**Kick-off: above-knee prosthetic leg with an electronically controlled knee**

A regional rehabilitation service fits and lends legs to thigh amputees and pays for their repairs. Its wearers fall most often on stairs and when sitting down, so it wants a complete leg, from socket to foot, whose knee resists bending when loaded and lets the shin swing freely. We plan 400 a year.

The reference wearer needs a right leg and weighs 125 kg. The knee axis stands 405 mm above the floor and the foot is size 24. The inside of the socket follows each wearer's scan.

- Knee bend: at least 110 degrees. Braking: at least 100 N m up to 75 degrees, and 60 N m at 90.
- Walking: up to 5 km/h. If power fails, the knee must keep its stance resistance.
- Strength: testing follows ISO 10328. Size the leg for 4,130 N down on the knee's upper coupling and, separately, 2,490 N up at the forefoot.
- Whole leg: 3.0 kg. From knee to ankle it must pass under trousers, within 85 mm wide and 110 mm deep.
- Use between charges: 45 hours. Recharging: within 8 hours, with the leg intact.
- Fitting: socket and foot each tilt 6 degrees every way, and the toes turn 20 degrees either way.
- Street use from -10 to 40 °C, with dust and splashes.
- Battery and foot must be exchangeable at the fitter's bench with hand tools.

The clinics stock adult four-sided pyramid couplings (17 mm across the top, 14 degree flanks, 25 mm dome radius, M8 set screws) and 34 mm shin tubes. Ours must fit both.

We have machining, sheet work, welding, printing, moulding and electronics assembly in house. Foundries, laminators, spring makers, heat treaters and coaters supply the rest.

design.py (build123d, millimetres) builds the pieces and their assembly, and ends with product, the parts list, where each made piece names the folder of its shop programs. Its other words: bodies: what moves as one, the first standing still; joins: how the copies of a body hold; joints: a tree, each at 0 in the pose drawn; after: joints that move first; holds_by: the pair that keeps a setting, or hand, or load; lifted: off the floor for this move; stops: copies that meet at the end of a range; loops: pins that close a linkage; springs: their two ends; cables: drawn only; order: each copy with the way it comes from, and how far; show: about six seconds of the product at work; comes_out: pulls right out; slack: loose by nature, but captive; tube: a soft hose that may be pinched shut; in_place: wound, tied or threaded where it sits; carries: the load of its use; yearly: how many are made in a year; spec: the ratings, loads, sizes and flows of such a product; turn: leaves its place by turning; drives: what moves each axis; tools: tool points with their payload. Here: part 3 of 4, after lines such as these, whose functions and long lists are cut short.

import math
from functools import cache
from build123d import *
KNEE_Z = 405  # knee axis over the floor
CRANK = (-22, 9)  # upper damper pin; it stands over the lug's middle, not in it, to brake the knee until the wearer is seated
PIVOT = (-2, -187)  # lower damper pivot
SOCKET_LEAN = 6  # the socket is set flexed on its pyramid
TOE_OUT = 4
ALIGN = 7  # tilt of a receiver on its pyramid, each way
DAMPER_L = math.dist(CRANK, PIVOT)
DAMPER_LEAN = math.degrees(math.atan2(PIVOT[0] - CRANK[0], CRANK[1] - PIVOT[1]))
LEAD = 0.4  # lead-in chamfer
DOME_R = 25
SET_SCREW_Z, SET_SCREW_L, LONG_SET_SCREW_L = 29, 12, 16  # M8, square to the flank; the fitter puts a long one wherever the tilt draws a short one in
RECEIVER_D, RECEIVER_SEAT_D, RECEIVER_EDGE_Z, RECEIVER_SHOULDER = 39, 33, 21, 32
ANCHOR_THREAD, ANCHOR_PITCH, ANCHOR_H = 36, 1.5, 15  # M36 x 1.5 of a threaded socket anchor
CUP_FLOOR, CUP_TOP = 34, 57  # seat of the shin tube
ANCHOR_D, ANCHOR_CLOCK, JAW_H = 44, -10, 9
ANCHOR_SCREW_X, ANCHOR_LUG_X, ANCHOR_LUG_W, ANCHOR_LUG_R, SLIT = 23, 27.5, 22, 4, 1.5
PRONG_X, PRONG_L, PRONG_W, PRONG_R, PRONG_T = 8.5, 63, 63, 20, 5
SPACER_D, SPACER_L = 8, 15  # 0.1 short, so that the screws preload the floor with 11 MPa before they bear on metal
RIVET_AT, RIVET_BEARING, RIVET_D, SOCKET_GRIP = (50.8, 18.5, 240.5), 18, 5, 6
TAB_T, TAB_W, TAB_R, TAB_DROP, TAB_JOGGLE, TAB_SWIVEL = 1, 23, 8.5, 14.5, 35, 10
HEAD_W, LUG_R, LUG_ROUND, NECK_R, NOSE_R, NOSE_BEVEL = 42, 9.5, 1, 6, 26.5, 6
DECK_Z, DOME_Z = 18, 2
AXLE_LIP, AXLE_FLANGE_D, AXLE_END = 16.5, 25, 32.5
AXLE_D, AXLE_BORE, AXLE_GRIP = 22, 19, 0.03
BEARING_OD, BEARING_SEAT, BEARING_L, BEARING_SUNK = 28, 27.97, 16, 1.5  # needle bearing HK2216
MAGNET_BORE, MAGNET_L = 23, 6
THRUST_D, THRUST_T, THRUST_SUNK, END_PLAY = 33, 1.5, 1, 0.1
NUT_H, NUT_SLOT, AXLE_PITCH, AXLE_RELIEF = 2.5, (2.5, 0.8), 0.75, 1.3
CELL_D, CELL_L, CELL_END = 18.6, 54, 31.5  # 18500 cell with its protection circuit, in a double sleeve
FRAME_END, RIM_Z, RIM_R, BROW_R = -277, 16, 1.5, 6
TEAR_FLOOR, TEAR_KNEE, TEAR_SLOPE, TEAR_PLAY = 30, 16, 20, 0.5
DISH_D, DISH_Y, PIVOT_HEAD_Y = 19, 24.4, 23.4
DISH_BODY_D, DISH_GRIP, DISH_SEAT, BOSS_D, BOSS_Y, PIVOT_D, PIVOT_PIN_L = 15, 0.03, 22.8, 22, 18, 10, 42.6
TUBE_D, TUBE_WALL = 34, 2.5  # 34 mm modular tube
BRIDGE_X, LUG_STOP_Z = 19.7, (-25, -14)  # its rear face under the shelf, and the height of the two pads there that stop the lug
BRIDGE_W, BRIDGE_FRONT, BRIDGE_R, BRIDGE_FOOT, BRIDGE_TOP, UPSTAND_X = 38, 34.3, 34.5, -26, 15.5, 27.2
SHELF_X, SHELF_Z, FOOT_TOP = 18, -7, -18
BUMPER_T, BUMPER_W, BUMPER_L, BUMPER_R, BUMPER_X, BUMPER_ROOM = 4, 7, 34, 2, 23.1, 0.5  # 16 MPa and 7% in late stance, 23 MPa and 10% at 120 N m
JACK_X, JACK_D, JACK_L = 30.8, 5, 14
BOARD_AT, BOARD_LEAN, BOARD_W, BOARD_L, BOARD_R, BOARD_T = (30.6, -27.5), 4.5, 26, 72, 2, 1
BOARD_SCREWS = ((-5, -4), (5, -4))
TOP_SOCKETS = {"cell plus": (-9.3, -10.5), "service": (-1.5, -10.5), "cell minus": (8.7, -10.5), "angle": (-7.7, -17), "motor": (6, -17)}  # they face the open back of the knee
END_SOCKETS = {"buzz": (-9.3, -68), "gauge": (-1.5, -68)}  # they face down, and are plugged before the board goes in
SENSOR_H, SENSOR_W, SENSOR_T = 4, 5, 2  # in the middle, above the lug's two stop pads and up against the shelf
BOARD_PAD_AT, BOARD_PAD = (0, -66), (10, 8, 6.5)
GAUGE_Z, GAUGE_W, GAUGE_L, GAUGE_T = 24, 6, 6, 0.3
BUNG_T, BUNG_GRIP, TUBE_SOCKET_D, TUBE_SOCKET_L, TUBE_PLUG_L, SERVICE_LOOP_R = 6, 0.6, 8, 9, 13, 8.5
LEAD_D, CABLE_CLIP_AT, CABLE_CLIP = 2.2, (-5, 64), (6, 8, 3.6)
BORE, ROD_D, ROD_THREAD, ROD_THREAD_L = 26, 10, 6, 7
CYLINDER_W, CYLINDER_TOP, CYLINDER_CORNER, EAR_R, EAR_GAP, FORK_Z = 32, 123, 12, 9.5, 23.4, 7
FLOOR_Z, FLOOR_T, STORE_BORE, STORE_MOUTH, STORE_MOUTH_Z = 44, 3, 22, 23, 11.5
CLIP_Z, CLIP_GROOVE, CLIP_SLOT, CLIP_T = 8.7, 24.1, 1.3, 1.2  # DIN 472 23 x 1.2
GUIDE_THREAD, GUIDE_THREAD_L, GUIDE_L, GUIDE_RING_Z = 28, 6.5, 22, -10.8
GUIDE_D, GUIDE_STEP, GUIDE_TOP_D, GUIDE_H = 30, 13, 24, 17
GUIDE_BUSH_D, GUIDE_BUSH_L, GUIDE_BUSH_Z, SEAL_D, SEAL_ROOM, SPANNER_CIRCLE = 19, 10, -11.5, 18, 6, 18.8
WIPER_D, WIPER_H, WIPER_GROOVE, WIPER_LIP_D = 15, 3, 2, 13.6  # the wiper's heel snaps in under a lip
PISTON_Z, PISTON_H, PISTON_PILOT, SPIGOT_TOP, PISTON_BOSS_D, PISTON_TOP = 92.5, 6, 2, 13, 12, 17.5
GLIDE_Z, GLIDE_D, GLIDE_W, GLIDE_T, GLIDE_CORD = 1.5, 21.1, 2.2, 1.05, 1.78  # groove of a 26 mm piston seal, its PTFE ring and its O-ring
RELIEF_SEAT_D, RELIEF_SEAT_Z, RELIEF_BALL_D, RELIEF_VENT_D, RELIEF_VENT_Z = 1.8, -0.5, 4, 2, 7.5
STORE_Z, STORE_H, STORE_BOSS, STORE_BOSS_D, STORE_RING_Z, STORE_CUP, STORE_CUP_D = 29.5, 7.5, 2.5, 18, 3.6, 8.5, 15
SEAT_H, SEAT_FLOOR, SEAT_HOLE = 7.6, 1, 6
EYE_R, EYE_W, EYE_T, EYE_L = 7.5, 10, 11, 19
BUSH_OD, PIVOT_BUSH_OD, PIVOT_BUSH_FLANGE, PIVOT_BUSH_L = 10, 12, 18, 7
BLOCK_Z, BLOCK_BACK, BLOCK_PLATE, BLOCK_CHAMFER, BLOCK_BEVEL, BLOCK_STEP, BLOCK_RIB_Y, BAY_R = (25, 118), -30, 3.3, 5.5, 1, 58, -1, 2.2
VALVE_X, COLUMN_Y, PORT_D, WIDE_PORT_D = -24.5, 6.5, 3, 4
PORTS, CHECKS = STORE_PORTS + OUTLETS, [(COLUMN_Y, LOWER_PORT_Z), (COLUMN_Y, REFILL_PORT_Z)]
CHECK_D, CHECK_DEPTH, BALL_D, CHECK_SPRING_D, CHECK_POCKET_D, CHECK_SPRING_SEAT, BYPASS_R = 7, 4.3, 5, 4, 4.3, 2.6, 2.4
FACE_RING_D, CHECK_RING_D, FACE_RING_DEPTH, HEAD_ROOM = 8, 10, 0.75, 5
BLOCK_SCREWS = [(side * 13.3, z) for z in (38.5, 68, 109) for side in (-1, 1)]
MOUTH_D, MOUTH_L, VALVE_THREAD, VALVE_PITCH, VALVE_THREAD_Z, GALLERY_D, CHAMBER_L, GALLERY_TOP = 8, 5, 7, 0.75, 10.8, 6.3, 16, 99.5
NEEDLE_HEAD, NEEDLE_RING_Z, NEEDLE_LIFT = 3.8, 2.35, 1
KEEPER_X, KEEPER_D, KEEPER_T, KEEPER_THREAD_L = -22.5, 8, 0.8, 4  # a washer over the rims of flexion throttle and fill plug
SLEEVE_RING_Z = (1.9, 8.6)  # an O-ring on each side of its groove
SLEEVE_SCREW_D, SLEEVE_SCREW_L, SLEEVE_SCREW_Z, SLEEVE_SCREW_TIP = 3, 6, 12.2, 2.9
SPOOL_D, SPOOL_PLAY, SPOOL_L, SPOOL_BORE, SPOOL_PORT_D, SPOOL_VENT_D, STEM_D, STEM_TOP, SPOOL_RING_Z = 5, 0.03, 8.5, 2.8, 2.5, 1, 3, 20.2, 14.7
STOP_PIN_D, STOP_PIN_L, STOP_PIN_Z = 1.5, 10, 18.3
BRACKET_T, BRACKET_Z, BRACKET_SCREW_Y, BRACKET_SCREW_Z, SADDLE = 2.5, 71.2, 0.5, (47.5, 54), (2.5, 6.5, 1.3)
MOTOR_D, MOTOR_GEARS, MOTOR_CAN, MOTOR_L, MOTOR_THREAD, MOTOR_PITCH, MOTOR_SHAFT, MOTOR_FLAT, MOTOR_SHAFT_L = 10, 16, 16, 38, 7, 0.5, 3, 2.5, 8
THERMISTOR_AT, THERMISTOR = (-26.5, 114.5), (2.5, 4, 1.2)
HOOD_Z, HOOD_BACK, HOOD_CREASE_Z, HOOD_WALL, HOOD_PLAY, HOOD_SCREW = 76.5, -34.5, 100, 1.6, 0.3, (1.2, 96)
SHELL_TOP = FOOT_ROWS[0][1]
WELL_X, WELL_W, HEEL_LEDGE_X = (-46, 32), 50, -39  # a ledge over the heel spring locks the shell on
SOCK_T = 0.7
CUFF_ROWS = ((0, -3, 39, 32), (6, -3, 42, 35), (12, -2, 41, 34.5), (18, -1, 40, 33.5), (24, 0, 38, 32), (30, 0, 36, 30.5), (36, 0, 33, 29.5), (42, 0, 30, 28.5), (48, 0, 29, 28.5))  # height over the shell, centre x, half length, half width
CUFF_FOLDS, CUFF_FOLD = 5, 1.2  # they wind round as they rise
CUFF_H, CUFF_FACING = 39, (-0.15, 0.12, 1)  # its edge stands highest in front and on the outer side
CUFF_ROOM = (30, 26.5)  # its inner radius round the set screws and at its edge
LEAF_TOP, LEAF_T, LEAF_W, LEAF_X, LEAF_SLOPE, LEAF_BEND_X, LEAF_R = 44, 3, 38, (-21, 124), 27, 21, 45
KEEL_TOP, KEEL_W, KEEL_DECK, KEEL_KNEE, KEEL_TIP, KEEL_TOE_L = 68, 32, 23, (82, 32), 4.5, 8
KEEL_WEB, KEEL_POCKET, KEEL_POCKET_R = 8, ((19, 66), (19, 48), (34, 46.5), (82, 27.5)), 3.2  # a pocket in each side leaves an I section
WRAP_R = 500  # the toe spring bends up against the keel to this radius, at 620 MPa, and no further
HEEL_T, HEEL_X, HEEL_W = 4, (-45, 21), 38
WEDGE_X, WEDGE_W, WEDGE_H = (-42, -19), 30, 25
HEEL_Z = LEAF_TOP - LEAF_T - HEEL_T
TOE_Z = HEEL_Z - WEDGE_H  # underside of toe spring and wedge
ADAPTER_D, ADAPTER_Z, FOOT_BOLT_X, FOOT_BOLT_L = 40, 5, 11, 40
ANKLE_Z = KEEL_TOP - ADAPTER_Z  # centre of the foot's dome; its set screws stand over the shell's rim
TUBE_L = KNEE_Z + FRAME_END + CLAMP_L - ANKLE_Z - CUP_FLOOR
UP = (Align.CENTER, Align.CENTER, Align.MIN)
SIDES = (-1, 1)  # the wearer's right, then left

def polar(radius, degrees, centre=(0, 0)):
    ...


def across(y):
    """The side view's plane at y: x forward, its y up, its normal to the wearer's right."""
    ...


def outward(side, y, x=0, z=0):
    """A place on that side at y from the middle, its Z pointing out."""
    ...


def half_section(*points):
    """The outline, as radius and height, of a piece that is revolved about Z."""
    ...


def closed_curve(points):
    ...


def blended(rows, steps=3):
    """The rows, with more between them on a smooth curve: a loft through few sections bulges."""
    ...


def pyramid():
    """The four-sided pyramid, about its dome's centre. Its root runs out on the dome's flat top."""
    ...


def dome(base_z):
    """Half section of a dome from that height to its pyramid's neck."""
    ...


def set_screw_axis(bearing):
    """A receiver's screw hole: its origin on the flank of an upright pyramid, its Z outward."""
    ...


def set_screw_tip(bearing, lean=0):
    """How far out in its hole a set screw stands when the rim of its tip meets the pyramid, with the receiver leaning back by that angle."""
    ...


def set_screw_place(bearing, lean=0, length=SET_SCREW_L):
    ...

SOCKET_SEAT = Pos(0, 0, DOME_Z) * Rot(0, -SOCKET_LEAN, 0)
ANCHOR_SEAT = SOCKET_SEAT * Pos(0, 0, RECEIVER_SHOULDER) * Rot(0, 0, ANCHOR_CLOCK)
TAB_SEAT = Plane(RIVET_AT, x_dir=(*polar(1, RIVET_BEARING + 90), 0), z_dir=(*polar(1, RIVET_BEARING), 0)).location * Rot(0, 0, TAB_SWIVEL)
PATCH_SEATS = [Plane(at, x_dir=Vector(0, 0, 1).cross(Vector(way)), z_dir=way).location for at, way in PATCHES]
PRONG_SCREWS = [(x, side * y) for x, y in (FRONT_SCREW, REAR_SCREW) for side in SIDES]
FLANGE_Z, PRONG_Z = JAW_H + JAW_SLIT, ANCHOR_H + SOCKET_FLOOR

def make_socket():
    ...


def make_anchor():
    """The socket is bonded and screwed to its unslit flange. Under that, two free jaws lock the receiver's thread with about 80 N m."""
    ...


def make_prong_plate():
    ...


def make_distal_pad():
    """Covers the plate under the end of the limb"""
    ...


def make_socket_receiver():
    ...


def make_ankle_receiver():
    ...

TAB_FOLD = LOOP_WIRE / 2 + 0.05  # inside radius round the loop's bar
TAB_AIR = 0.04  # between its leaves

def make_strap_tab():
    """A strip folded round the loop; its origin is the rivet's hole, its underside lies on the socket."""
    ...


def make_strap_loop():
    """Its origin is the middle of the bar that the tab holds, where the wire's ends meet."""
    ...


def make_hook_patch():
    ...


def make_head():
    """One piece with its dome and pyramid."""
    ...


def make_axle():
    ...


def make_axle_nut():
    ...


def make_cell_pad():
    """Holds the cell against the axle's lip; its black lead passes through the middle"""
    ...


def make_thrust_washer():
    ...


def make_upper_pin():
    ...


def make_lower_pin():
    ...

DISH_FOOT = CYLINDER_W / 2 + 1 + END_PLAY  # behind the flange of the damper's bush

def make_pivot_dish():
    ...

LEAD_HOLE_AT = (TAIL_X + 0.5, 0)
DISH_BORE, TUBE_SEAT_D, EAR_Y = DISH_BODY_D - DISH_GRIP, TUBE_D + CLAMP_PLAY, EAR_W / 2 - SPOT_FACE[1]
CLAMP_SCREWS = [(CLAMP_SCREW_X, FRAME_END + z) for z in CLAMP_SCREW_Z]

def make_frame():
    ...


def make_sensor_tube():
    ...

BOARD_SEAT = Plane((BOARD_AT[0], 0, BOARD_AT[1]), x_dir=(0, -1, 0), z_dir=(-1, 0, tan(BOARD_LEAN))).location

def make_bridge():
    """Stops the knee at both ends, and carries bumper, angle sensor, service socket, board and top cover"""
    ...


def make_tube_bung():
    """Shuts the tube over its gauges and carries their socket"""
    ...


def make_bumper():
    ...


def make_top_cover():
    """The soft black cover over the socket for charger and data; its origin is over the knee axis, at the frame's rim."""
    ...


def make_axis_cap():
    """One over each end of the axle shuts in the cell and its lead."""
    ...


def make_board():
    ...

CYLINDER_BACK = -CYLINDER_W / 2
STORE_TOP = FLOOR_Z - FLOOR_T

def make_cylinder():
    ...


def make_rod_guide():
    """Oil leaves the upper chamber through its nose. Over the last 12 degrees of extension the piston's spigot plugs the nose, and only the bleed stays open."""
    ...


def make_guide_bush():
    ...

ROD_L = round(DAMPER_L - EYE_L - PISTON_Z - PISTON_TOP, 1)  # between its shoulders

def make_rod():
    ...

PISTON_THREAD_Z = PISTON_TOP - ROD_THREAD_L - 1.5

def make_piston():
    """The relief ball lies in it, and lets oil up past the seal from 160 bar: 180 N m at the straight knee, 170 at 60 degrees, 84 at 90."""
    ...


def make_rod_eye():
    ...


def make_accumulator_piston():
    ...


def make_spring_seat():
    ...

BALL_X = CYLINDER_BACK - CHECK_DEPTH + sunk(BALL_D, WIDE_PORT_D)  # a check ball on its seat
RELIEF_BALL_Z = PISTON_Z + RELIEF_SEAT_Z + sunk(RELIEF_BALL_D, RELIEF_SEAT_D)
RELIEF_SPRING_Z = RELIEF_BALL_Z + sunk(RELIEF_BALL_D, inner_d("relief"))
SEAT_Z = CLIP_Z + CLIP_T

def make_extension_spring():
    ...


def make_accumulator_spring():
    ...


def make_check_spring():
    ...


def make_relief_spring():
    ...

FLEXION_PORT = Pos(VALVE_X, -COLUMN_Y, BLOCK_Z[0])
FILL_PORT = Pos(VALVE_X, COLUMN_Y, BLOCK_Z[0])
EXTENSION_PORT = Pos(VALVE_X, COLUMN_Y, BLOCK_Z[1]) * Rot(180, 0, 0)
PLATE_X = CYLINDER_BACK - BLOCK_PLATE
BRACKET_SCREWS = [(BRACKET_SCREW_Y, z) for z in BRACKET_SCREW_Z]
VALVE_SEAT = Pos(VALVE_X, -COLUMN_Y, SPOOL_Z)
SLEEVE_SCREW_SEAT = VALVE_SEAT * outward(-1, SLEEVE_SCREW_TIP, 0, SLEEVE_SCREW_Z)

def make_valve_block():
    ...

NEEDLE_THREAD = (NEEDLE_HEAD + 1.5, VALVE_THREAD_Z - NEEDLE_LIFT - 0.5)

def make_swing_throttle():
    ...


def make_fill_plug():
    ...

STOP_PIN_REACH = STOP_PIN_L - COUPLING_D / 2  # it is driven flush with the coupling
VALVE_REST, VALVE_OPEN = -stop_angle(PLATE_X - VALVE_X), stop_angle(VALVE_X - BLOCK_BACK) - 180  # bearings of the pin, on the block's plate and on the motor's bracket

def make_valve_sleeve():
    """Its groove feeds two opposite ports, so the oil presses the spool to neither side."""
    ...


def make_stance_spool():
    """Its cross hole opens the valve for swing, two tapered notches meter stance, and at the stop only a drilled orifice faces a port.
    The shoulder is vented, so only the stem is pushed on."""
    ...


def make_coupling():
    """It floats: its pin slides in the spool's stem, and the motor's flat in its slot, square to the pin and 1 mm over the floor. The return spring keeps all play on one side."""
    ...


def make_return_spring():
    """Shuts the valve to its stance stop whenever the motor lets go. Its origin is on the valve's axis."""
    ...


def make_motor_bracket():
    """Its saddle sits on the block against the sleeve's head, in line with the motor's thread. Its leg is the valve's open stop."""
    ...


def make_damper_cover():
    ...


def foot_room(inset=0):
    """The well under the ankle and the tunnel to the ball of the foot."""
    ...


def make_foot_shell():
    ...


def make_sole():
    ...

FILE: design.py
def make_sock():
    """The knitted sock between springs and shell; its cuff stands up in folds from the shell's rim."""
    def section(z, x, a, b):
        folds = [(k * math.pi / 12, CUFF_FOLD * math.sin(CUFF_FOLDS * k * math.pi / 12 + z / 5)) for k in range(-5, 19)]
        return Face(closed_curve([(x + (a + fold) * math.cos(turn), (b + fold) * math.sin(turn), SHELL_TOP + z) for turn, fold in folds]))

    with BuildPart() as sock:
        loft([section(*row) for row in blended(CUFF_ROWS, 2)])
        split(bisect_by=Plane((0, 0, SHELL_TOP + CUFF_H), z_dir=CUFF_FACING), keep=Keep.BOTTOM)
        add(foot_room())
        add(foot_room(SOCK_T), mode=Mode.SUBTRACT)
        well, (wide, neck), hem = WELL_W / 2 - SOCK_T, CUFF_ROOM, SHELL_TOP + SOCK_T
        revolve(half_section((0, SHELL_TOP), (well, SHELL_TOP), (well, hem), (wide, hem), (wide, hem + 12), (neck, hem + 20), (neck, hem + 50), (0, hem + 50)), Axis.Z, mode=Mode.SUBTRACT)
    return sock.part


LEAF_RUN = (LEAF_TOP - LEAF_T - TOE_Z - (2 * LEAF_R + LEAF_T) * (1 - math.cos(math.radians(LEAF_SLOPE)))) / math.sin(math.radians(LEAF_SLOPE))
LEAF_CORNERS = (8, 14)  # behind, in front
FOOT_BOLTS = [(-FOOT_BOLT_X, 0), (FOOT_BOLT_X, 0)]


def make_toe_spring():
    middle, radius = LEAF_TOP - LEAF_T / 2, LEAF_R + LEAF_T / 2
    with BuildLine(Plane.XZ) as path:
        top = Line((LEAF_X[0], middle), (LEAF_BEND_X, middle))
        down = JernArc(top @ 1, top % 1, radius, -LEAF_SLOPE)
        run = Line(down @ 1, down @ 1 + (down % 1) * LEAF_RUN)
        level = JernArc(run @ 1, run % 1, radius, LEAF_SLOPE)
        Line(level @ 1, (LEAF_X[1], TOE_Z + LEAF_T / 2))
    with BuildPart() as spring:
        with BuildSketch(Plane.YZ.offset(LEAF_X[0])):
            with Locations((0, middle)):
                Rectangle(LEAF_W, LEAF_T)
        sweep(path=path.line)
        for end, corner in zip((0, -1), LEAF_CORNERS):
            fillet(spring.edges().filter_by(Axis.Z).group_by(Axis.X)[end], corner)
        with Locations(*FOOT_BOLTS):
            Cylinder(8.4 / 2, 2 * LEAF_TOP, align=UP, mode=Mode.SUBTRACT)
    return spring.part


def keel_outline():
    """Side view. Its underside is the toe spring's top, bent up to WRAP_R."""
    slope, rear = math.radians(LEAF_SLOPE), -ADAPTER_D / 2
    with BuildSketch() as outline:
        with BuildLine():
            edge = Line((rear, LEAF_TOP), (LEAF_BEND_X, LEAF_TOP))
            for length, bend in ((slope * (LEAF_R + LEAF_T), -slope), (LEAF_RUN, 0), (slope * LEAF_R, slope), (KEEL_TOE_L, 0)):
                turn = bend + length / WRAP_R
                edge = JernArc(edge @ 1, edge % 1, length / abs(turn), math.degrees(turn))
            tip = edge @ 1
            Polyline(tip, tip + (0, KEEL_TIP), KEEL_KNEE, (KEEL_DECK, KEEL_TOP), (rear, KEEL_TOP), (rear, LEAF_TOP))
        make_face()
        for corner, radius in ((KEEL_KNEE, 40), ((KEEL_DECK, KEEL_TOP), 8), (tip, 1.5), (tip + (0, KEEL_TIP), 2.5)):
            fillet(outline.vertices().sort_by_distance(corner)[0], radius)
    return outline.sketch


def keel_pocket():
    with BuildSketch() as pocket:
        Polygon(*KEEL_POCKET, align=None)
        fillet(pocket.vertices(), KEEL_POCKET_R)
    return pocket.sketch


def make_keel():
    """Backs the toe spring, which rolls onto it further as the load grows"""
    with BuildPart() as keel:
        extrude(Plane.XZ * keel_outline(), KEEL_W / 2, both=True)
        for side in SIDES:
            extrude(across(side * KEEL_WEB / 2) * keel_pocket(), KEEL_W, dir=(0, side, 0), mode=Mode.SUBTRACT)
        with Locations(*FOOT_BOLTS):
            Cylinder(8.4 / 2, KEEL_TOP, align=UP, mode=Mode.SUBTRACT)
    return keel.part


def make_heel_spring():
    with BuildPart() as spring:
        with BuildSketch() as outline:
            with Locations((HEEL_X[0], 0)):
                Rectangle(HEEL_X[1] - HEEL_X[0], HEEL_W, align=(Align.MIN, Align.CENTER))
            fillet(outline.vertices().group_by(Axis.X)[0], HEEL_W / 2 - 1)
            fillet(outline.vertices().group_by(Axis.X)[-1], 5)
            with Locations(*FOOT_BOLTS):
                Circle(8.4 / 2, mode=Mode.SUBTRACT)
        extrude(amount=HEEL_T)
    return spring.part


def make_heel_wedge():
    with BuildPart() as wedge:
        with BuildSketch():
            with Locations((sum(WEDGE_X) / 2, 0)):
                RectangleRounded(WEDGE_X[1] - WEDGE_X[0], WEDGE_W, 11)
        extrude(amount=WEDGE_H)
    return wedge.part


ADAPTER_EDGE = math.sqrt(DOME_R ** 2 - (ADAPTER_D / 2) ** 2)
FOOT_THREAD_L = HEEL_Z + FOOT_BOLT_L - KEEL_TOP + 2


def adapter_section():
    return dome(ADAPTER_EDGE) + half_section((0, ADAPTER_Z), (ADAPTER_D / 2 - LEAD, ADAPTER_Z), (ADAPTER_D / 2, ADAPTER_Z + LEAD), (ADAPTER_D / 2, ADAPTER_EDGE), (0, ADAPTER_EDGE))


def make_foot_adapter():
    with BuildPart() as adapter:
        revolve(adapter_section(), Axis.Z)
        add(pyramid())
        with Locations(*[(x, y, ADAPTER_Z) for x, y in FOOT_BOLTS]):
            Cylinder(8 / 2, FOOT_THREAD_L, align=UP, mode=Mode.SUBTRACT)
            Cylinder(6.8 / 2, FOOT_THREAD_L + 2, align=UP, mode=Mode.SUBTRACT)
    return adapter.part


# ---- Bought parts

def hex_socket(across_flats, depth, z):
    with BuildPart() as socket:
        with BuildSketch(Plane.XY.offset(z)):
            RegularPolygon(across_flats / 2, 6, major_radius=False)
        extrude(amount=-depth)
    return socket.part


def screw(d, length, head, key):
    """A socket screw: its shank points down from z = 0; head is its half section, from the shank up."""
    tip, top = min(0.12 * d, 0.6), head[-1][1]
    with BuildPart() as body:
        revolve(half_section((0, -length), (d / 2 - tip, -length), (d / 2, tip - length), *head, (0, top)), Axis.Z)
        add(hex_socket(key, 0.5 * d if top != 0.55 * d else 0.35 * d, top), mode=Mode.SUBTRACT)
    return body.part


def cap_screw(d, length):
    """ISO 4762"""
    head, key = {2.5: (4.5, 2), 5: (8.5, 4)}[d]
    return screw(d, length, [(d / 2, 0), (head / 2, 0), (head / 2, 0.9 * d), (head / 2 - 0.08 * d, d)], key)


def button_screw(d, length):
    """ISO 7380"""
    head, key = {2.5: (4.7, 1.5), 8: (14, 5)}[d]
    return screw(d, length, [(d / 2, 0), (head / 2, 0), (head / 2, 0.08 * d), (0.45 * head, 0.22 * d), (0.33 * head, 0.42 * d), (0.2 * head, 0.55 * d)], key)


def countersunk_screw(length):
    """ISO 10642 M5"""
    return screw(5, length, [(2.5, -3.1), (5.6, 0)], 3)


def dowel(d, length):
    """ISO 2338"""
    with BuildPart() as pin:
        Cylinder(d / 2, length, align=UP)
        chamfer(pin.edges().filter_by(GeomType.CIRCLE), 0.1 * d)
    return pin.part


def make_stop_pin():
    """ISO 8752, as driven in"""
    with BuildPart() as pin:
        add(dowel(STOP_PIN_D, STOP_PIN_L))
        Cylinder(0.3 * STOP_PIN_D, STOP_PIN_L, align=UP, mode=Mode.SUBTRACT)
        Box(STOP_PIN_D, 0.1, STOP_PIN_L, align=(Align.MIN, Align.CENTER, Align.MIN), mode=Mode.SUBTRACT)
    return pin.part


def make_sleeve_screw():
    """ISO 4026 M3"""
    return screw(SLEEVE_SCREW_D, SLEEVE_SCREW_L, [(SLEEVE_SCREW_D / 2, 0)], 1.5)


def make_set_screw(length=SET_SCREW_L):
    """ISO 4026 M8"""
    return screw(8, length, [(4, -0.6), (3.4, 0)], 4)


def o_ring(bore, cord):
    with BuildPart() as ring:
        Torus((bore + cord) / 2, cord / 2)
    return ring.part


def sleeve(outer, inner, length):
    with BuildPart() as body:
        Cylinder(outer / 2, length, align=UP)
        if inner:
            Cylinder(inner / 2, length, align=UP, mode=Mode.SUBTRACT)
    return body.part


def pad(length, width, height):
    with BuildPart() as body:
        Box(length, width, height, align=UP)
    return body.part


def ball(d):
    with BuildPart() as body:
        Sphere(d / 2)
    return body.part


RIVET_GRIP = SOCKET_GRIP + 2 * TAB_T + TAB_AIR


def make_rivet():
    """A flat copper belt rivet, as set on its burr."""
    r = RIVET_D / 2
    with BuildPart() as rivet:
        revolve(half_section((0, 1.1), (3.6, 1), (4.6, 0.5), (4.6, 0), (r, 0), (r, -RIVET_GRIP), (4.6, -RIVET_GRIP), (4.6, -RIVET_GRIP - 0.8), (r, -RIVET_GRIP - 1.4), (0, -RIVET_GRIP - 1.4)), Axis.Z)
    return rivet.part


NEEDLE_BEARING_BORE = 22  # shaft diameter, inside the needles
NEEDLE_BEARING_OD = 28  # outside diameter, once pressed in
NEEDLE_BEARING_L = 16  # width
NEEDLE_BEARING_NEEDLE = 2  # needle diameter
NEEDLE_BEARING_N = 29  # needles
NEEDLE_BEARING_WALL = 1.0  # cup wall


def make_needle_bearing_cup():
    with BuildPart() as cup:
        Cylinder(NEEDLE_BEARING_OD / 2, NEEDLE_BEARING_L)
        fillet(cup.edges().filter_by(GeomType.CIRCLE), 0.8 * NEEDLE_BEARING_WALL)  # drawn and rolled over
        Cylinder(NEEDLE_BEARING_OD / 2 - NEEDLE_BEARING_WALL, NEEDLE_BEARING_L - 2 * NEEDLE_BEARING_WALL, mode=Mode.SUBTRACT)
        Cylinder(NEEDLE_BEARING_BORE / 2 + 0.2 * NEEDLE_BEARING_NEEDLE, NEEDLE_BEARING_L, mode=Mode.SUBTRACT)  # the lips keep the cage in
    return Pos(0, 0, NEEDLE_BEARING_L / 2) * cup.part


def make_needle_bearing_needles():
    middle, room = (NEEDLE_BEARING_BORE + NEEDLE_BEARING_NEEDLE) / 2, NEEDLE_BEARING_L - 2 * NEEDLE_BEARING_WALL
    with BuildPart() as needles:
        Cylinder(middle + 0.25 * NEEDLE_BEARING_NEEDLE, room - 0.2)  # the cage
        Cylinder(middle - 0.2 * NEEDLE_BEARING_NEEDLE, room, mode=Mode.SUBTRACT)
        with PolarLocations(middle, NEEDLE_BEARING_N):
            Cylinder(NEEDLE_BEARING_NEEDLE / 2 - 0.01, room - 0.4 * NEEDLE_BEARING_NEEDLE - 0.6)
    return Pos(0, 0, NEEDLE_BEARING_L / 2) * needles.part


def make_pivot_bush():
    r, od, flange, end = PIVOT_D / 2, PIVOT_BUSH_OD / 2, PIVOT_BUSH_FLANGE / 2, 1 - PIVOT_BUSH_L
    with BuildPart() as bush:
        revolve(half_section((r, end), (od - 0.2, end), (od, end + 0.6), (od, 0), (flange, 0), (flange, 1), (r + 0.6, 1), (r, 0.4)), Axis.Z)
    return bush.part


WRAPPED_BUSH_BORE = 8  # shaft diameter
WRAPPED_BUSH_OD = 10  # housing bore
WRAPPED_BUSH_L = 10  # length
WRAPPED_BUSH_WALL = 1.0  # wall thickness
WRAPPED_BUSH_CH = 0.6  # length of the 20 degree lead-in outside


def make_eye_bush():
    lead = WRAPPED_BUSH_CH * math.tan(math.radians(20))
    with BuildPart() as bush:
        Cylinder(WRAPPED_BUSH_OD / 2, WRAPPED_BUSH_L, align=(Align.CENTER, Align.CENTER, Align.MIN))
        chamfer(bush.edges().filter_by(GeomType.CIRCLE), WRAPPED_BUSH_CH, lead, reference=bush.faces().filter_by(GeomType.CYLINDER)[0])
        Cylinder(WRAPPED_BUSH_BORE / 2, 3 * WRAPPED_BUSH_L, mode=Mode.SUBTRACT)
        chamfer(bush.edges().filter_by(GeomType.CIRCLE).filter_by(lambda e: abs(e.radius - WRAPPED_BUSH_BORE / 2) < 0.01), 0.2 * WRAPPED_BUSH_WALL)
        with Locations((0, -WRAPPED_BUSH_OD / 2, 0)):
            Box(0.1 + 0.008 * WRAPPED_BUSH_OD, WRAPPED_BUSH_OD, 3 * WRAPPED_BUSH_L, mode=Mode.SUBTRACT)  # the joint
    return bush.part


def make_rod_seal():
    r, w, h = ROD_D / 2, (SEAL_D - ROD_D) / 2, 5
    with BuildPart() as seal:
        revolve(half_section((r + 0.5 * w, 0.55 * h), (r + 0.3 * w, h), (r + 0.12 * w, h), (r, 0.82 * h), (r + 0.05 * w, 0.4 * h), (r + 0.07 * w, 0), (r + 0.93 * w, 0), (r + 0.95 * w, 0.4 * h), (r + w, 0.82 * h),
                             (r + 0.88 * w, h), (r + 0.7 * w, h)), Axis.Z)
    return seal.part


def make_piston_seal():
    with BuildPart() as seal:
        Cylinder(BORE / 2, GLIDE_W - 0.2)
        Cylinder(BORE / 2 - GLIDE_T, GLIDE_W, mode=Mode.SUBTRACT)
        Torus(BORE / 2 - GLIDE_T - GLIDE_CORD / 2 + 0.05, GLIDE_CORD / 2)
    return seal.part


def make_rod_wiper():
    r, neck = ROD_D / 2, WIPER_LIP_D / 2 - 0.05
    with BuildPart() as wiper:
        revolve(half_section((r + 0.6, 0), (WIPER_D / 2, 0), (WIPER_D / 2, WIPER_GROOVE), (neck, WIPER_GROOVE), (neck, WIPER_H), (r + 0.5, WIPER_H + 1), (r, WIPER_H + 1), (r + 0.6, WIPER_H - 1)), Axis.Z)
    return wiper.part


def make_circlip():
    """DIN 472 23 x 1.2"""
    outer = CLIP_GROOVE / 2
    with BuildPart() as ring:
        with BuildSketch():
            Circle(outer)
            with Locations((0, -0.5)):
                Circle(outer - 2.1, mode=Mode.SUBTRACT)
            with Locations((4.4, -8.4), (-4.4, -8.4)):
                Circle(2)
                Circle(1, mode=Mode.SUBTRACT)
            Rectangle(5.1, 2 * outer, align=(Align.CENTER, Align.MAX), mode=Mode.SUBTRACT)
        extrude(amount=CLIP_T)
    return ring.part


def make_valve_motor():
    """Planetary gearhead, coreless motor and encoder: its face on z = 0, its threaded nose and shaft toward +z."""
    r, nose, can = MOTOR_D / 2, MOTOR_THREAD / 2, -MOTOR_GEARS - MOTOR_CAN
    seams = [(x, z + dz) for z in (can, -MOTOR_GEARS) for x, dz in ((r, -0.2), (r - 0.2, 0), (r, 0.2))]
    with BuildPart() as motor:
        revolve(half_section((0, -MOTOR_L), (r - LEAD, -MOTOR_L), (r, LEAD - MOTOR_L), *seams, (r, 0), (nose, 0), (nose, BRACKET_T - 0.3), (nose - 0.3, BRACKET_T), (0, BRACKET_T)), Axis.Z)
        with Locations((0, 0, -4)):
            Cylinder(MOTOR_SHAFT / 2 + 0.02, 4 + BRACKET_T, align=UP, mode=Mode.SUBTRACT)
    return motor.part


def make_valve_motor_shaft():
    with BuildPart() as shaft:
        with Locations((0, 0, -4)):
            Cylinder(MOTOR_SHAFT / 2, MOTOR_SHAFT_L + 4, align=UP)
        with Locations((0, MOTOR_FLAT - MOTOR_SHAFT / 2, BRACKET_T + 0.5)):
            Box(MOTOR_SHAFT, MOTOR_SHAFT, MOTOR_SHAFT_L, align=(Align.CENTER, Align.MIN, Align.MIN), mode=Mode.SUBTRACT)
    return shaft.part


def make_cell():
    r = CELL_D / 2
    with BuildPart() as cell:
        revolve(half_section((0, 0), (r - LEAD, 0), (r, LEAD), (r, CELL_L - LEAD), (r - LEAD, CELL_L), (4.8, CELL_L), (4.8, CELL_L - 1), (3.2, CELL_L - 1), (3, CELL_L), (0, CELL_L)), Axis.Z)
    return cell.part


def make_tube_socket():
    """Its flange lies on z = 0."""
    r = TUBE_SOCKET_D / 2
    with BuildPart() as socket:
        revolve(half_section((0, -TUBE_SOCKET_L), (r - LEAD, -TUBE_SOCKET_L), (r, LEAD - TUBE_SOCKET_L), (r, 0), (r + 1.5, 0), (r + 1.5, 1), (0, 1)), Axis.Z)
    return socket.part


def make_tube_plug():
    r = TUBE_SOCKET_D / 2
    with BuildPart() as plug:
        revolve(half_section((0, 1), (r, 1), (r, TUBE_PLUG_L - 4), (LEAD_D, TUBE_PLUG_L), (0, TUBE_PLUG_L)), Axis.Z)
    return plug.part


def make_cable_clip():
    with BuildPart() as clip:
        Box(*CABLE_CLIP, align=UP)
        with Locations((0, 0, CABLE_CLIP[2] / 2)):
            Cylinder(LEAD_D / 2, CABLE_CLIP[0], rotation=(0, 90, 0), mode=Mode.SUBTRACT)
    return clip.part


def make_strain_gauge():
    """A foil half bridge, as it lies on the tube's inner wall."""
    r = TUBE_D / 2 - TUBE_WALL
    with BuildPart() as gauge:
        revolve(Rot(0, 0, -math.degrees(GAUGE_W / r / 2)) * half_section((r - GAUGE_T, 0), (r, 0), (r, GAUGE_L), (r - GAUGE_T, GAUGE_L)), Axis.Z, math.degrees(GAUGE_W / r))
    return gauge.part


# ---- Places

KNEE = Pos(0, 0, KNEE_Z)
DAMPER = KNEE * Pos(PIVOT[0], 0, PIVOT[1]) * Rot(0, -DAMPER_LEAN, 0)
FOOT = Rot(0, 0, -TOE_OUT)
ANKLE = FOOT * Pos(0, 0, ANKLE_Z)
ANCHOR = KNEE * ANCHOR_SEAT
BOARD = KNEE * BOARD_SEAT
TUBE_TOP = ANKLE * Pos(0, 0, CUP_FLOOR + TUBE_L)
STRAP_LOOP = KNEE * TAB_SEAT * Pos(0, -TAB_DROP, TAB_T + TAB_FOLD)
VALVE = DAMPER * VALVE_SEAT
SPOOL = VALVE * Rot(0, 0, VALVE_REST)
STOP_PIN = SPOOL * Pos(STOP_PIN_REACH - STOP_PIN_L, 0, STOP_PIN_Z) * Rot(0, 90, 0)
MOTOR = DAMPER * Pos(VALVE_X, -COLUMN_Y, BRACKET_Z + BRACKET_T) * Rot(180, 0, 0)
BEARINGS = (270, 0, 90, 180)  # of the set screws: right, front, left, rear
BACKWARD = Rot(0, -90, 0)
SENSOR = KNEE * Pos(BRIDGE_X, 0, SHELF_Z - SENSOR_H / 2) * BACKWARD
BUZZER_AT = (0, -56)


def at(place, x=0, y=0, z=0):
    return [round(v, 3) for v in (place * Pos(x, y, z)).position]


def way(place, x=0, y=0, z=1):
    return [round(v, 5) for v in (place * Pos(x, y, z)).position - place.position]


if __name__ == "__main__":
    set_screw, long_set_screw, valve_ring, small_screw = make_set_screw(), make_set_screw(LONG_SET_SCREW_L), o_ring(6, 1), button_screw(2.5, 4)
    assembly = Compound(children=[
        FOOT * make_foot_shell(),  # Foot shell-1
        FOOT * make_sole(),  # Sole-1
        FOOT * make_sock(),  # Sock-1
        FOOT * make_keel(),  # Keel-1
        FOOT * make_toe_spring(),  # Toe spring-1
        FOOT * Pos(0, 0, HEEL_Z) * make_heel_spring(),  # Heel spring-1
        FOOT * Pos(0, 0, TOE_Z) * make_heel_wedge(),  # Heel wedge-1
        ANKLE * make_foot_adapter(),  # Foot adapter-1
        *[FOOT * Pos(x, y, HEEL_Z) * Rot(180, 0, 0) * button_screw(8, FOOT_BOLT_L) for x, y in FOOT_BOLTS],  # Foot bolt
        ANKLE * make_ankle_receiver(),  # Ankle receiver-1
        *[ANKLE * set_screw_place(bearing, 0, LONG_SET_SCREW_L) * long_set_screw for bearing in BEARINGS],  # Long set screw
        ANKLE * Pos(0, 0, CUP_FLOOR) * make_sensor_tube(),  # Sensor tube-1
        *[ANKLE * Pos(0, 0, CUP_FLOOR + GAUGE_Z) * Rot(0, 0, bearing) * make_strain_gauge() for bearing in (0, 180)],  # Strain gauge
        TUBE_TOP * Pos(0, 0, -BUNG_T) * make_tube_bung(),  # Tube bung-1
        TUBE_TOP * make_tube_socket(),  # Tube socket-1
        TUBE_TOP * make_tube_plug(),  # Tube plug-1
        KNEE * make_frame(),  # Frame-1
        *[KNEE * outward(1, EAR_Y, *screw) * cap_screw(5, 16) for screw in CLAMP_SCREWS],  # Clamp screw
        *[KNEE * outward(side, DISH_FOOT, *PIVOT) * make_pivot_dish() for side in SIDES],  # Pivot dish
        *[KNEE * outward(side, PIVOT_HEAD_Y, *PIVOT) * countersunk_screw(10) for side in SIDES],  # Pivot screw
        KNEE * outward(1, 0, *PIVOT) * make_lower_pin(),  # Lower pin-1
        KNEE * make_bridge(),  # Bridge-1
        KNEE * Pos(BUMPER_X, 0, -BUMPER_T) * make_bumper(),  # Bumper-1
        BOARD * make_board(),  # Board-1
        *[BOARD * Pos(x, y, BOARD_T) * small_screw for x, y in BOARD_SCREWS],  # Small screw
        BOARD * Pos(*BUZZER_AT) * Rot(180, 0, 0) * sleeve(8, 0, 2.7),  # Vibration motor-1
        BOARD * Pos(*BOARD_PAD_AT) * Rot(180, 0, 0) * pad(*BOARD_PAD),  # Board pad-1
        SENSOR * pad(SENSOR_H, SENSOR_W, SENSOR_T),  # Angle sensor-1
        KNEE * Pos(JACK_X, 0, BRIDGE_TOP - JACK_L) * sleeve(JACK_D, 2.7, JACK_L),  # Charging socket-1
        KNEE * Pos(0, 0, RIM_Z) * make_top_cover(),  # Top cover-1
        KNEE * outward(1, 0) * make_axle(),  # Axle-1
        KNEE * outward(-1, TEAR_FLOOR) * make_axle_nut(),  # Axle nut-1
        KNEE * outward(1, CELL_END - CELL_L) * make_cell(),  # Cell-1
        KNEE * outward(-1, CELL_L - CELL_END) * make_cell_pad(),  # Cell pad-1
        *[KNEE * outward(side, TEAR_FLOOR) * make_axis_cap() for side in SIDES],  # Axis cap

        *[KNEE * outward(side, HEAD_W / 2 - THRUST_SUNK) * make_thrust_washer() for side in SIDES],  # Thrust washer
        KNEE * make_head(),  # Head-1
        *[KNEE * outward(side, HEAD_W / 2 - BEARING_SUNK - BEARING_L) * make_needle_bearing_cup() for side in SIDES],  # Bearing cup
        *[KNEE * outward(side, HEAD_W / 2 - BEARING_SUNK - BEARING_L) * make_needle_bearing_needles() for side in SIDES],  # Bearing needles
        KNEE * outward(1, -MAGNET_L / 2) * sleeve(BEARING_OD - 0.1, MAGNET_BORE, MAGNET_L),  # Ring magnet-1
        KNEE * outward(1, 0, *CRANK) * make_upper_pin(),  # Upper pin-1
        DAMPER * make_cylinder(),  # Cylinder-1
        *[DAMPER * outward(side, CYLINDER_W / 2) * make_pivot_bush() for side in SIDES],  # Pivot bush
        DAMPER * Pos(0, 0, CYLINDER_TOP) * make_rod_guide(),  # Rod guide-1
        DAMPER * Pos(0, 0, CYLINDER_TOP + GUIDE_BUSH_Z) * make_guide_bush(),  # Guide bush-1
        DAMPER * Pos(0, 0, CYLINDER_TOP + GUIDE_BUSH_Z + GUIDE_BUSH_L + SEAL_ROOM) * Rot(180, 0, 0) * make_rod_seal(),  # Rod seal-1
        DAMPER * Pos(0, 0, CYLINDER_TOP + GUIDE_H - WIPER_H) * make_rod_wiper(),  # Rod wiper-1
        DAMPER * Pos(0, 0, CYLINDER_TOP + GUIDE_RING_Z) * o_ring(23.5, 1.5),  # Bore ring-1
        DAMPER * Pos(0, 0, PISTON_Z) * make_piston(),  # Piston-1
        DAMPER * Pos(0, 0, PISTON_Z + GLIDE_Z + GLIDE_W / 2) * make_piston_seal(),  # Piston seal-1
        DAMPER * Pos(0, 0, RELIEF_BALL_Z) * ball(RELIEF_BALL_D),  # Relief ball-1
        DAMPER * Pos(0, 0, RELIEF_SPRING_Z) * make_relief_spring(),  # Relief spring-1
        DAMPER * Pos(0, 0, PISTON_Z + PISTON_TOP) * make_rod(),  # Rod-1
        DAMPER * Pos(0, 0, DAMPER_L) * make_rod_eye(),  # Rod eye-1
        DAMPER * outward(1, -WRAPPED_BUSH_L / 2, 0, DAMPER_L) * Rot(0, 0, 90) * make_eye_bush(),  # Eye bush-1
        DAMPER * Pos(0, 0, FLOOR_Z) * make_extension_spring(),  # Extension spring-1
        DAMPER * Pos(0, 0, STORE_Z) * make_accumulator_piston(),  # Accumulator piston-1
        DAMPER * Pos(0, 0, STORE_Z + STORE_RING_Z) * o_ring(18, 2),  # Accumulator ring-1
        DAMPER * Pos(0, 0, SEAT_Z + SEAT_FLOOR) * make_accumulator_spring(),  # Accumulator spring-1
        DAMPER * Pos(0, 0, SEAT_Z) * make_spring_seat(),  # Spring seat-1
        DAMPER * Pos(0, 0, CLIP_Z) * Rot(0, 0, 90) * make_circlip(),  # Circlip-1
        DAMPER * make_valve_block(),  # Valve block-1
        *[DAMPER * Pos(PLATE_X, y, z) * BACKWARD * cap_screw(2.5, 8) for y, z in BLOCK_SCREWS],  # Block screw
        *[DAMPER * Pos(CYLINDER_BACK - FACE_RING_DEPTH / 2, y, z) * BACKWARD * valve_ring for y, z in PORTS],  # Port ring
        *[DAMPER * Pos(CYLINDER_BACK - FACE_RING_DEPTH / 2, y, z) * BACKWARD * o_ring(CHECK_RING_D - 2, 1) for y, z in CHECKS],  # Check ring
        *[DAMPER * Pos(BALL_X, y, z) * ball(BALL_D) for y, z in CHECKS],  # Check ball
        *[DAMPER * Pos(CYLINDER_BACK + CHECK_SPRING_SEAT, y, z) * BACKWARD * make_check_spring() for y, z in CHECKS],  # Check spring
        *[DAMPER * port * make_swing_throttle() for port in (FLEXION_PORT, EXTENSION_PORT)],  # Swing throttle
        DAMPER * FILL_PORT * Pos(0, 0, MOUTH_L - NEEDLE_HEAD) * make_fill_plug(),  # Fill plug-1
        *[DAMPER * port * Pos(0, 0, NEEDLE_RING_Z + deep) * valve_ring for port, deep in ((FLEXION_PORT, 0), (EXTENSION_PORT, 0), (FILL_PORT, MOUTH_L - NEEDLE_HEAD))],  # Valve ring
        VALVE * Rot(0, 0, VALVE_OPEN) * make_valve_sleeve(),  # Valve sleeve-1
        VALVE * Pos(0, 0, SLEEVE_RING_Z[0]) * valve_ring,  # Valve ring-4
        VALVE * Pos(0, 0, SLEEVE_RING_Z[1]) * o_ring(6.5, 1),  # Sleeve ring-1
        DAMPER * SLEEVE_SCREW_SEAT * Pos(0, 0, SLEEVE_SCREW_L) * make_sleeve_screw(),  # Sleeve screw-1
        SPOOL * make_stance_spool(),  # Stance spool-1
        SPOOL * make_coupling(),  # Coupling-1
        STOP_PIN * make_stop_pin(),  # Stop pin-1
        VALVE * make_return_spring(),  # Return spring-1
        VALVE * Pos(0, 0, SPOOL_RING_Z) * o_ring(STEM_D, 1),  # Spool ring-1
        DAMPER * make_motor_bracket(),  # Motor bracket-1
        *[DAMPER * Pos(BLOCK_BACK - BRACKET_T, y, z) * BACKWARD * button_screw(2.5, 6) for y, z in BRACKET_SCREWS],  # Bracket screw
        DAMPER * Pos(KEEPER_X, 0, BLOCK_Z[0] - KEEPER_T) * sleeve(KEEPER_D, 2.7, KEEPER_T),  # Keeper washer-1
        DAMPER * Pos(KEEPER_X, 0, BLOCK_Z[0] - KEEPER_T) * Rot(180, 0, 0) * small_screw,  # Small screw-3
        DAMPER * outward(-1, CYLINDER_W / 2, *CABLE_CLIP_AT) * make_cable_clip(),  # Cable clip-1
        MOTOR * make_valve_motor(),  # Valve motor-1
        MOTOR * Rot(0, 0, -90 - VALVE_REST) * make_valve_motor_shaft(),  # Valve motor shaft-1
        DAMPER * outward(-1, -BLOCK_RIB_Y, *THERMISTOR_AT) * pad(*THERMISTOR),  # Oil thermistor-1
        DAMPER * make_damper_cover(),  # Damper cover-1
        DAMPER * Pos(HOOD_BACK, *HOOD_SCREW) * BACKWARD * button_screw(2.5, 8),  # Cover screw-1
        KNEE * SOCKET_SEAT * make_socket_receiver(),  # Socket receiver-1
        *[KNEE * Pos(0, 0, DOME_Z) * set_screw_place(bearing, SOCKET_LEAN) * set_screw for bearing in BEARINGS[:-1]],  # Set screw
        KNEE * Pos(0, 0, DOME_Z) * set_screw_place(BEARINGS[-1], SOCKET_LEAN, LONG_SET_SCREW_L) * long_set_screw,  # Long set screw-5
        ANCHOR * make_anchor(),  # Anchor-1
        ANCHOR * outward(-1, ANCHOR_LUG_W / 2, ANCHOR_SCREW_X, JAW_H / 2) * cap_screw(5, 20),  # Anchor screw-1
        KNEE * make_socket(),  # Socket-1
        *[ANCHOR * Pos(x, y, ANCHOR_H) * sleeve(SPACER_D, 5.3, SPACER_L) for x, y in PRONG_SCREWS],  # Prong spacer
        ANCHOR * Pos(0, 0, PRONG_Z) * make_prong_plate(),  # Prong plate-1
        *[ANCHOR * Pos(x, y, PRONG_Z + PRONG_T) * countersunk_screw(25) for x, y in PRONG_SCREWS],  # Prong screw
        ANCHOR * Pos(PRONG_X, 0, PRONG_Z + PRONG_T) * make_distal_pad(),  # Distal pad-1
        KNEE * TAB_SEAT * make_strap_tab(),  # Strap tab-1
        STRAP_LOOP * make_strap_loop(),  # Strap loop-1
        KNEE * TAB_SEAT * Pos(0, 0, 2 * TAB_T + TAB_AIR) * make_rivet(),  # Rivet-1
        *[KNEE * seat * make_hook_patch() for seat in PATCH_SEATS],  # Hook patch
    ])


def made(name, material, finish, **more):
    return {name: {"folder": name.lower().replace(" ", "_"), "material": material, "finish": finish, **more}}


def bought(name, sold_as, material=None, finish=None, grams=None, **more):
    given = {"bought": sold_as, "material": material, "finish": finish, "grams": grams, **more}
    return {name: {key: value for key, value in given.items() if value is not None}}


def thread(male, d, pitch, start, end):
    return {"male": male, "d": d, "pitch": pitch, "from": list(start), "to": list(end)}


def along_z(male, d, pitch, z0, z1):
    return thread(male, d, pitch, (0, 0, z0), (0, 0, z1))


def copies(name, *numbers):
    return [f"{name}-{n}" for n in numbers]


def ones(*names):
    return [f"{name}-1" for name in names]


def pairs(*names):
    return [copy for name in names for copy in copies(name, 1, 2)]


def group(name, first, *steps):
    return {"group": name, "steps": [{"put": [first]}, *steps]}


def lead(d, colour, *points):
    """A cable through (body, point) pairs; at each it runs from the point before toward the one after."""
    spots = [Vector(point) for _, point in points]
    ways = [(spots[min(k + 1, len(spots) - 1)] - spot).normalized() + (spot - spots[max(k - 1, 0)]).normalized() if 0 < k < len(spots) - 1 else spots[k or 1] - spots[(k or 1) - 1] for k, spot in enumerate(spots)]
    return {"d": d, "finish": f"{colour} plastic", "through": [[body, point, [round(v, 3) for v in direction.normalized()]] for (body, point), direction in zip(points, ways)]}


def on(body, place, *points):
    return [(body, at(place, *point)) for point in points]


def plugged(name):
    """The last two points of a lead: in line with its socket on the board, and in its mouth."""
    if name in TOP_SOCKETS:
        return on("shin", BOARD, (*TOP_SOCKETS[name], BOARD_T + 8), (*TOP_SOCKETS[name], BOARD_T + 4))
    x, y = END_SOCKETS[name]
    return on("shin", BOARD, (x, y - 6, BOARD_T + 1.7), (x, y - 2.5, BOARD_T + 1.5))


def put(names, direction, travel, **more):
    return {"put": [names] if isinstance(names, str) else names, "from": list(direction), "travel": travel, **more}


def opposite(direction):
    return [-v for v in direction]


AL, AL_HARD, STAINLESS = "aluminium 6061-T6", "aluminium 7075-T6", "stainless steel 303"
ADAPTER_STEEL = "stainless steel 420"
TITANIUM = "titanium grade 5"  # Ti-6Al-4V
CONNECTOR_NAME = "push-pull circular connector, 4 poles, keyed, 8 across"
BEARING_NAME = "drawn cup needle bearing HK2216, 22 x 28 x 16"
MOTOR_NAME = "coreless DC gear motor 10 x 38, planetary 64:1, 3.7 V 0.6 A stalled, 170 rpm, encoder, turns back at 4 N mm"
LINED = "mild steel strip with sintered bronze and PTFE lining"
X, Y, Z = (1, 0, 0), (0, 1, 0), (0, 0, 1)
ROD_UP, ROD_DOWN, DAMPER_REAR = way(DAMPER), way(DAMPER, z=-1), way(DAMPER, -1, 0, 0)
STORE_TRAVEL = (SEAT_Z + SEAT_H - STORE_Z, STORE_TOP - STORE_Z - STORE_H - STORE_BOSS)
NEEDLE_TURNS = 360 * NEEDLE_LIFT / VALVE_PITCH
BLOCK_SCREW_COPIES, FACE_RING_COPIES = copies("Block screw", 1, 2, 3, 4, 5, 6), [*copies("Port ring", 1, 2, 3, 4), *pairs("Check ring")]
SET_SCREWS = [  # joint, copy, the receiver's body, the hole, and the degrees that back the screw off for the full tilt
    (f"{part} screw {side}", copy, body, seat * set_screw_axis(bearing), round(360 / 1.25 * (set_screw_tip(0, ALIGN) + 0.5 - set_screw_tip(bearing, lean))))
    for part, body, seat, lean, names in (("foot", "tube", ANKLE, 0, copies("Long set screw", 1, 2, 3, 4)), ("socket", "receiver", KNEE * SOCKET_SEAT, SOCKET_LEAN, [*copies("Set screw", 1, 2, 3), "Long set screw-5"]))
    for side, bearing, copy in zip(("right", "front", "left", "rear"), BEARINGS, names)]
SCREW_OUT = 9 * 360  # from there until it is off its thread
LEFT, RIGHT, BELOW, DAMPER_FRONT, SOCKET_UP = Y, opposite(Y), opposite(Z), opposite(DAMPER_REAR), way(ANCHOR)
TUBE = ANKLE * Pos(0, 0, CUP_FLOOR + GAUGE_Z + GAUGE_L)
SERVICE_LOOP = [(k, *polar(SERVICE_LOOP_R, 45 * k, (-SERVICE_LOOP_R, TUBE_PLUG_L + 11))) for k in range(9)]  # lets the plug come out with the tube
THROUGH_CLIP = [(CABLE_CLIP_AT[0] + side * (CABLE_CLIP[0] / 2 + 0.5), -(CYLINDER_W + CABLE_CLIP[2]) / 2, CABLE_CLIP_AT[1]) for side in SIDES]
KEEL_TOE = keel_outline().vertices().sort_by(Axis.Y)[0]
ENCODER_Z = BRACKET_Z + BRACKET_T + MOTOR_L
STORE_OIL = at(DAMPER, -7, -COLUMN_Y / 2, STORE_TOP - 1)


def both_sides(name, travel):
    return [put(f"{name}-{n}", (0, side, 0), travel) for n, side in zip((1, 2), SIDES)]


def oil_out(knee):
    """How far the rod's oil pushes the accumulator's piston back at that flexion."""
    crank = polar(math.hypot(*CRANK), math.degrees(math.atan2(CRANK[1], CRANK[0])) + knee)
    return round((math.dist(crank, PIVOT) - DAMPER_L) * (ROD_D / STORE_BORE) ** 2, 1)


def bend_to(knee, seconds, **more):
    return {"move": {"knee": knee, "accumulator": oil_out(knee), **more}, "seconds": seconds}


def cell_lead(side, colour, socket, *start):
    """From an end of the cell over the axle's rim, under the cap's tail, through the frame, and down beside the bridge to a plug of its own."""
    x, z = LEAD_HOLE_AT
    return lead(1, colour, *on("shin", KNEE, *start, (7, side * 33.2, z), (12.5, side * 33.1, z), (18.5, side * 30.7, z), (x, side * 27.5, z), (x, side * 23, z - 0.5), (x + 0.5, side * 21, -6),
                               (x, side * 22, -13), (18.5, side * 23, FOOT_TOP), (18, side * 23, BRIDGE_FOOT), (18, side * 19.5, -33.5), (18.5, side * 13, -36.5)), *plugged(socket))


product = {
    "name": "Above-knee prosthesis with processor-controlled hydraulic knee",
    "yearly": 400,
    "pieces": {
        **made("Foot shell", "rubber", "#cf9a68 plastic"),
        **made("Sole", "rubber", "#cf9a68 plastic"),
        **bought("Sock", "knitted prosthetic foot sock, size 24", "fabric", "#e4ddb0 fabric", 14),
        **made("Keel", AL_HARD, "black anodised aluminium"),
        **made("Toe spring", "spring steel", "black paint"),
        **made("Heel spring", AL_HARD, "black anodised aluminium"),
        **made("Heel wedge", "rubber", "dark grey rubber"),
        **made("Foot adapter", TITANIUM, "stainless steel"),
        **bought("Foot bolt", f"ISO7380 M8x{FOOT_BOLT_L}"),
        **made("Ankle receiver", ADAPTER_STEEL, "stainless steel"),
        **bought("Set screw", f"ISO4026 M8x{SET_SCREW_L}", finish="steel"),
        **bought("Long set screw", f"ISO4026 M8x{LONG_SET_SCREW_L}", finish="steel"),
        **made("Sensor tube", AL_HARD, "#77726c anodised aluminium"),
        **bought("Strain gauge", "foil strain gauge, half bridge, 1000 ohm", "polyimide", "amber plastic", 0.1),
        **made("Tube bung", "rubber", "black rubber"),
        **bought("Tube socket", CONNECTOR_NAME, "brass", "nickel", 2),
        **bought("Tube plug", CONNECTOR_NAME, "brass", "black plastic", 2),
        **made("Frame", "aluminium A356", "#94877f paint"),  # T6: solution treated, quenched and aged before it is milled; yield 165 MPa at least
        **bought("Clamp screw", "ISO4762 M5x16", finish="stainless steel"),
        **made("Pivot dish", STAINLESS, "stainless steel"),
        **bought("Pivot screw", "ISO10642 M5x10", finish="stainless steel"),
        **made("Lower pin", "stainless steel 420", "stainless steel"),
        **made("Bridge", AL_HARD, "aluminium"),
        **made("Bumper", "rubber PU", "black rubber"),  # cast urethane sheet of 60 Shore D
        **made("Board", "FR4", "green"),
        **bought("Small screw", "ISO7380 M2.5x4"),
        **bought("Vibration motor", "coin vibration motor 8 x 2.7, 3 V 80 mA", "steel", "steel", 0.7),
        **bought("Board pad", "self-adhesive foam pad 10 x 8 x 6.5", "foam", "black rubber", 0.1),
        **bought("Angle sensor", "side-shaft Hall angle sensor, 10 to 70 mT, 2.7 to 3.6 V, analogue output", "epoxy", "black plastic", 0.2),
        **bought("Charging socket", "4-pole jack socket 2.5 mm for charger and data, round cable type, 5 V 1 A", "brass", "nickel", 1),
        **made("Top cover", "TPU", "black plastic"),
        **made("Axle", "case-hardening steel 16MnCr5", "nickel", threads=[along_z(True, AXLE_D, AXLE_PITCH, -AXLE_END, -TEAR_FLOOR)]),
        **made("Axle nut", STAINLESS, "stainless steel", threads=[along_z(False, AXLE_D, AXLE_PITCH, 0, NUT_H)]),
        **bought("Cell", "lithium-ion cell pack 18500, 3.7 V 2000 mAh, with protection circuit, thermistor, double sleeve and plugged leads, 18.6 x 54", "steel", "#4fbfc8 plastic", 36),
        **made("Cell pad", "foam", "dark grey rubber"),
        **made("Axis cap", "TPU", "black plastic"),
        **made("Thrust washer", "acetal (POM)", "light grey plastic"),
        **made("Head", TITANIUM, "aluminium"),
        **bought("Bearing cup", BEARING_NAME, "case-hardened sheet steel", "bright steel", 11.55),
        **bought("Bearing needles", BEARING_NAME, "bearing steel 100Cr6 needles in a steel cage", "bright steel", 9.45),
        **bought("Ring magnet", "ring magnet 28 x 23 x 6, N42, magnetised across", "sintered neodymium", "nickel", 8.8),  # ground to order
        **made("Upper pin", "stainless steel 420", "stainless steel"),
        **made("Cylinder", AL_HARD, "#2c2d2e anodised aluminium", threads=[along_z(False, GUIDE_THREAD, 1, CYLINDER_TOP, CYLINDER_TOP - GUIDE_THREAD_L)]),
        **bought("Pivot bush", "flanged composite bush 10 x 12 x 7, flange 18", LINED, "tin-plated steel", 3),
        **made("Rod guide", AL, "#9a9896 anodised aluminium", threads=[along_z(True, GUIDE_THREAD, 1, -GUIDE_THREAD_L, -2)]),
        **made("Guide bush", "phosphor bronze", "bronze"),
        **bought("Rod seal", "hydraulic rod seal 10 x 18 x 5, polyurethane u-cup, 400 bar", "polyurethane 93 shore a", "blue", 0.84),
        **bought("Rod wiper", "snap-in rod wiper 10 x 15 x 3, NBR, for a groove 15 x 2 under a lip of 13.6", "rubber NBR", "black rubber", 0.3),
        **bought("Bore ring", "ORING 23.5x1.5", "rubber NBR"),
        **made("Piston", "phosphor bronze", "bronze", threads=[along_z(False, ROD_THREAD, 1, PISTON_THREAD_Z, PISTON_TOP)]),
        **bought("Piston seal", "hydraulic piston seal 26 x 21.1 x 2.2, PTFE glide ring on an NBR O-ring, 400 bar", "rubber NBR with a PTFE face", "dark brown plastic", 0.6),
        **bought("Relief ball", f"BALL {RELIEF_BALL_D}"),
        **made("Relief spring", "spring steel", "steel"),
        **made("Rod", "hardened shaft steel", "chrome", threads=[along_z(True, ROD_THREAD, 1, -ROD_THREAD_L, -2), along_z(True, ROD_THREAD, 1, ROD_L + 2, ROD_L + ROD_THREAD_L)]),
        **made("Rod eye", STAINLESS, "stainless steel", threads=[along_z(False, ROD_THREAD, 1, -EYE_L, ROD_THREAD_L + 1.5 - EYE_L)]),
        **bought("Eye bush", "wrapped composite bush 8 x 10 x 10", LINED, "tin-plated steel", 2.12),
        **made("Extension spring", "spring steel", "steel"),
        **made("Accumulator piston", "acetal (POM)", "white plastic"),
        **bought("Accumulator ring", "ORING 18x2", "rubber NBR"),
        **made("Accumulator spring", "spring steel", "steel"),
        **made("Spring seat", AL, "aluminium"),
        **bought("Circlip", "bore circlip DIN 472 23 x 1.2, groove 24.1 x 1.3", "spring steel", "blackened spring steel", 1.3, flexible=True),
        **made("Valve block", AL_HARD, "#8e8c8a anodised aluminium", threads=[
            thread(False, VALVE_THREAD, VALVE_PITCH, at(port, z=MOUTH_L), at(port, z=VALVE_THREAD_Z)) for port in (FLEXION_PORT, FILL_PORT, EXTENSION_PORT)]),
        **bought("Block screw", "ISO4762 M2.5x8"),
        **bought("Port ring", "ORING 6x1", "rubber NBR"),
        **bought("Check ring", "ORING 8x1", "rubber NBR"),
        **bought("Check ball", f"BALL {BALL_D}"),
        **made("Check spring", "spring steel", "steel"),
        **made("Swing throttle", STAINLESS, "stainless steel", threads=[along_z(True, VALVE_THREAD, VALVE_PITCH, *NEEDLE_THREAD)]),
        **made("Fill plug", STAINLESS, "stainless steel", threads=[along_z(True, VALVE_THREAD, VALVE_PITCH, *NEEDLE_THREAD)]),
        **bought("Valve ring", "ORING 6x1", "rubber NBR"),
        **bought("Sleeve ring", "ORING 6.5x1", "rubber NBR"),
        **made("Valve sleeve", "phosphor bronze", "bronze"),
        **bought("Sleeve screw", f"ISO4026 M{SLEEVE_SCREW_D}x{SLEEVE_SCREW_L}"),
        **made("Stance spool", "stainless steel 420", "stainless steel"),
        **made("Coupling", STAINLESS, "stainless steel"),
        **bought("Stop pin", f"slotted spring pin ISO 8752 {STOP_PIN_D} x {STOP_PIN_L}, heavy duty", "spring steel", "blackened spring steel", 0.1),
        **made("Return spring", "spring steel", "steel"),
        **bought("Spool ring", "ORING 3x1", "rubber NBR"),
        **made("Motor bracket", AL_HARD, "aluminium", threads=[thread(False, MOTOR_THREAD, MOTOR_PITCH, *[(VALVE_X, -COLUMN_Y, z) for z in (BRACKET_Z, BRACKET_Z + BRACKET_T)])]),
        **bought("Bracket screw", "ISO7380 M2.5x6"),
        **bought("Keeper washer", "large washer DIN 9021, 2.7 x 8 x 0.8", "stainless steel 304", "stainless steel", 0.3),
        **bought("Cable clip", "self-adhesive cable clip for 2.2 mm, 6 x 8", "PA6", "black plastic", 0.2),
        **bought("Valve motor", MOTOR_NAME, "steel", "nickel", 15, threads=[along_z(True, MOTOR_THREAD, MOTOR_PITCH, 0, BRACKET_T)]),
        **bought("Valve motor shaft", MOTOR_NAME, "steel", "steel", 0.6),
        **bought("Oil thermistor", "NTC thermistor 10 k, flat, to glue on, with leads", "epoxy", "black plastic", 0.1),
        **made("Damper cover", "ABS", "#9a9896 plastic"),
        **bought("Cover screw", "ISO7380 M2.5x8", finish="stainless steel"),
        **made("Socket receiver", ADAPTER_STEEL, "stainless steel", threads=[along_z(True, ANCHOR_THREAD, ANCHOR_PITCH, RECEIVER_SHOULDER + 2.5, RECEIVER_SHOULDER + ANCHOR_H - 0.5)]),
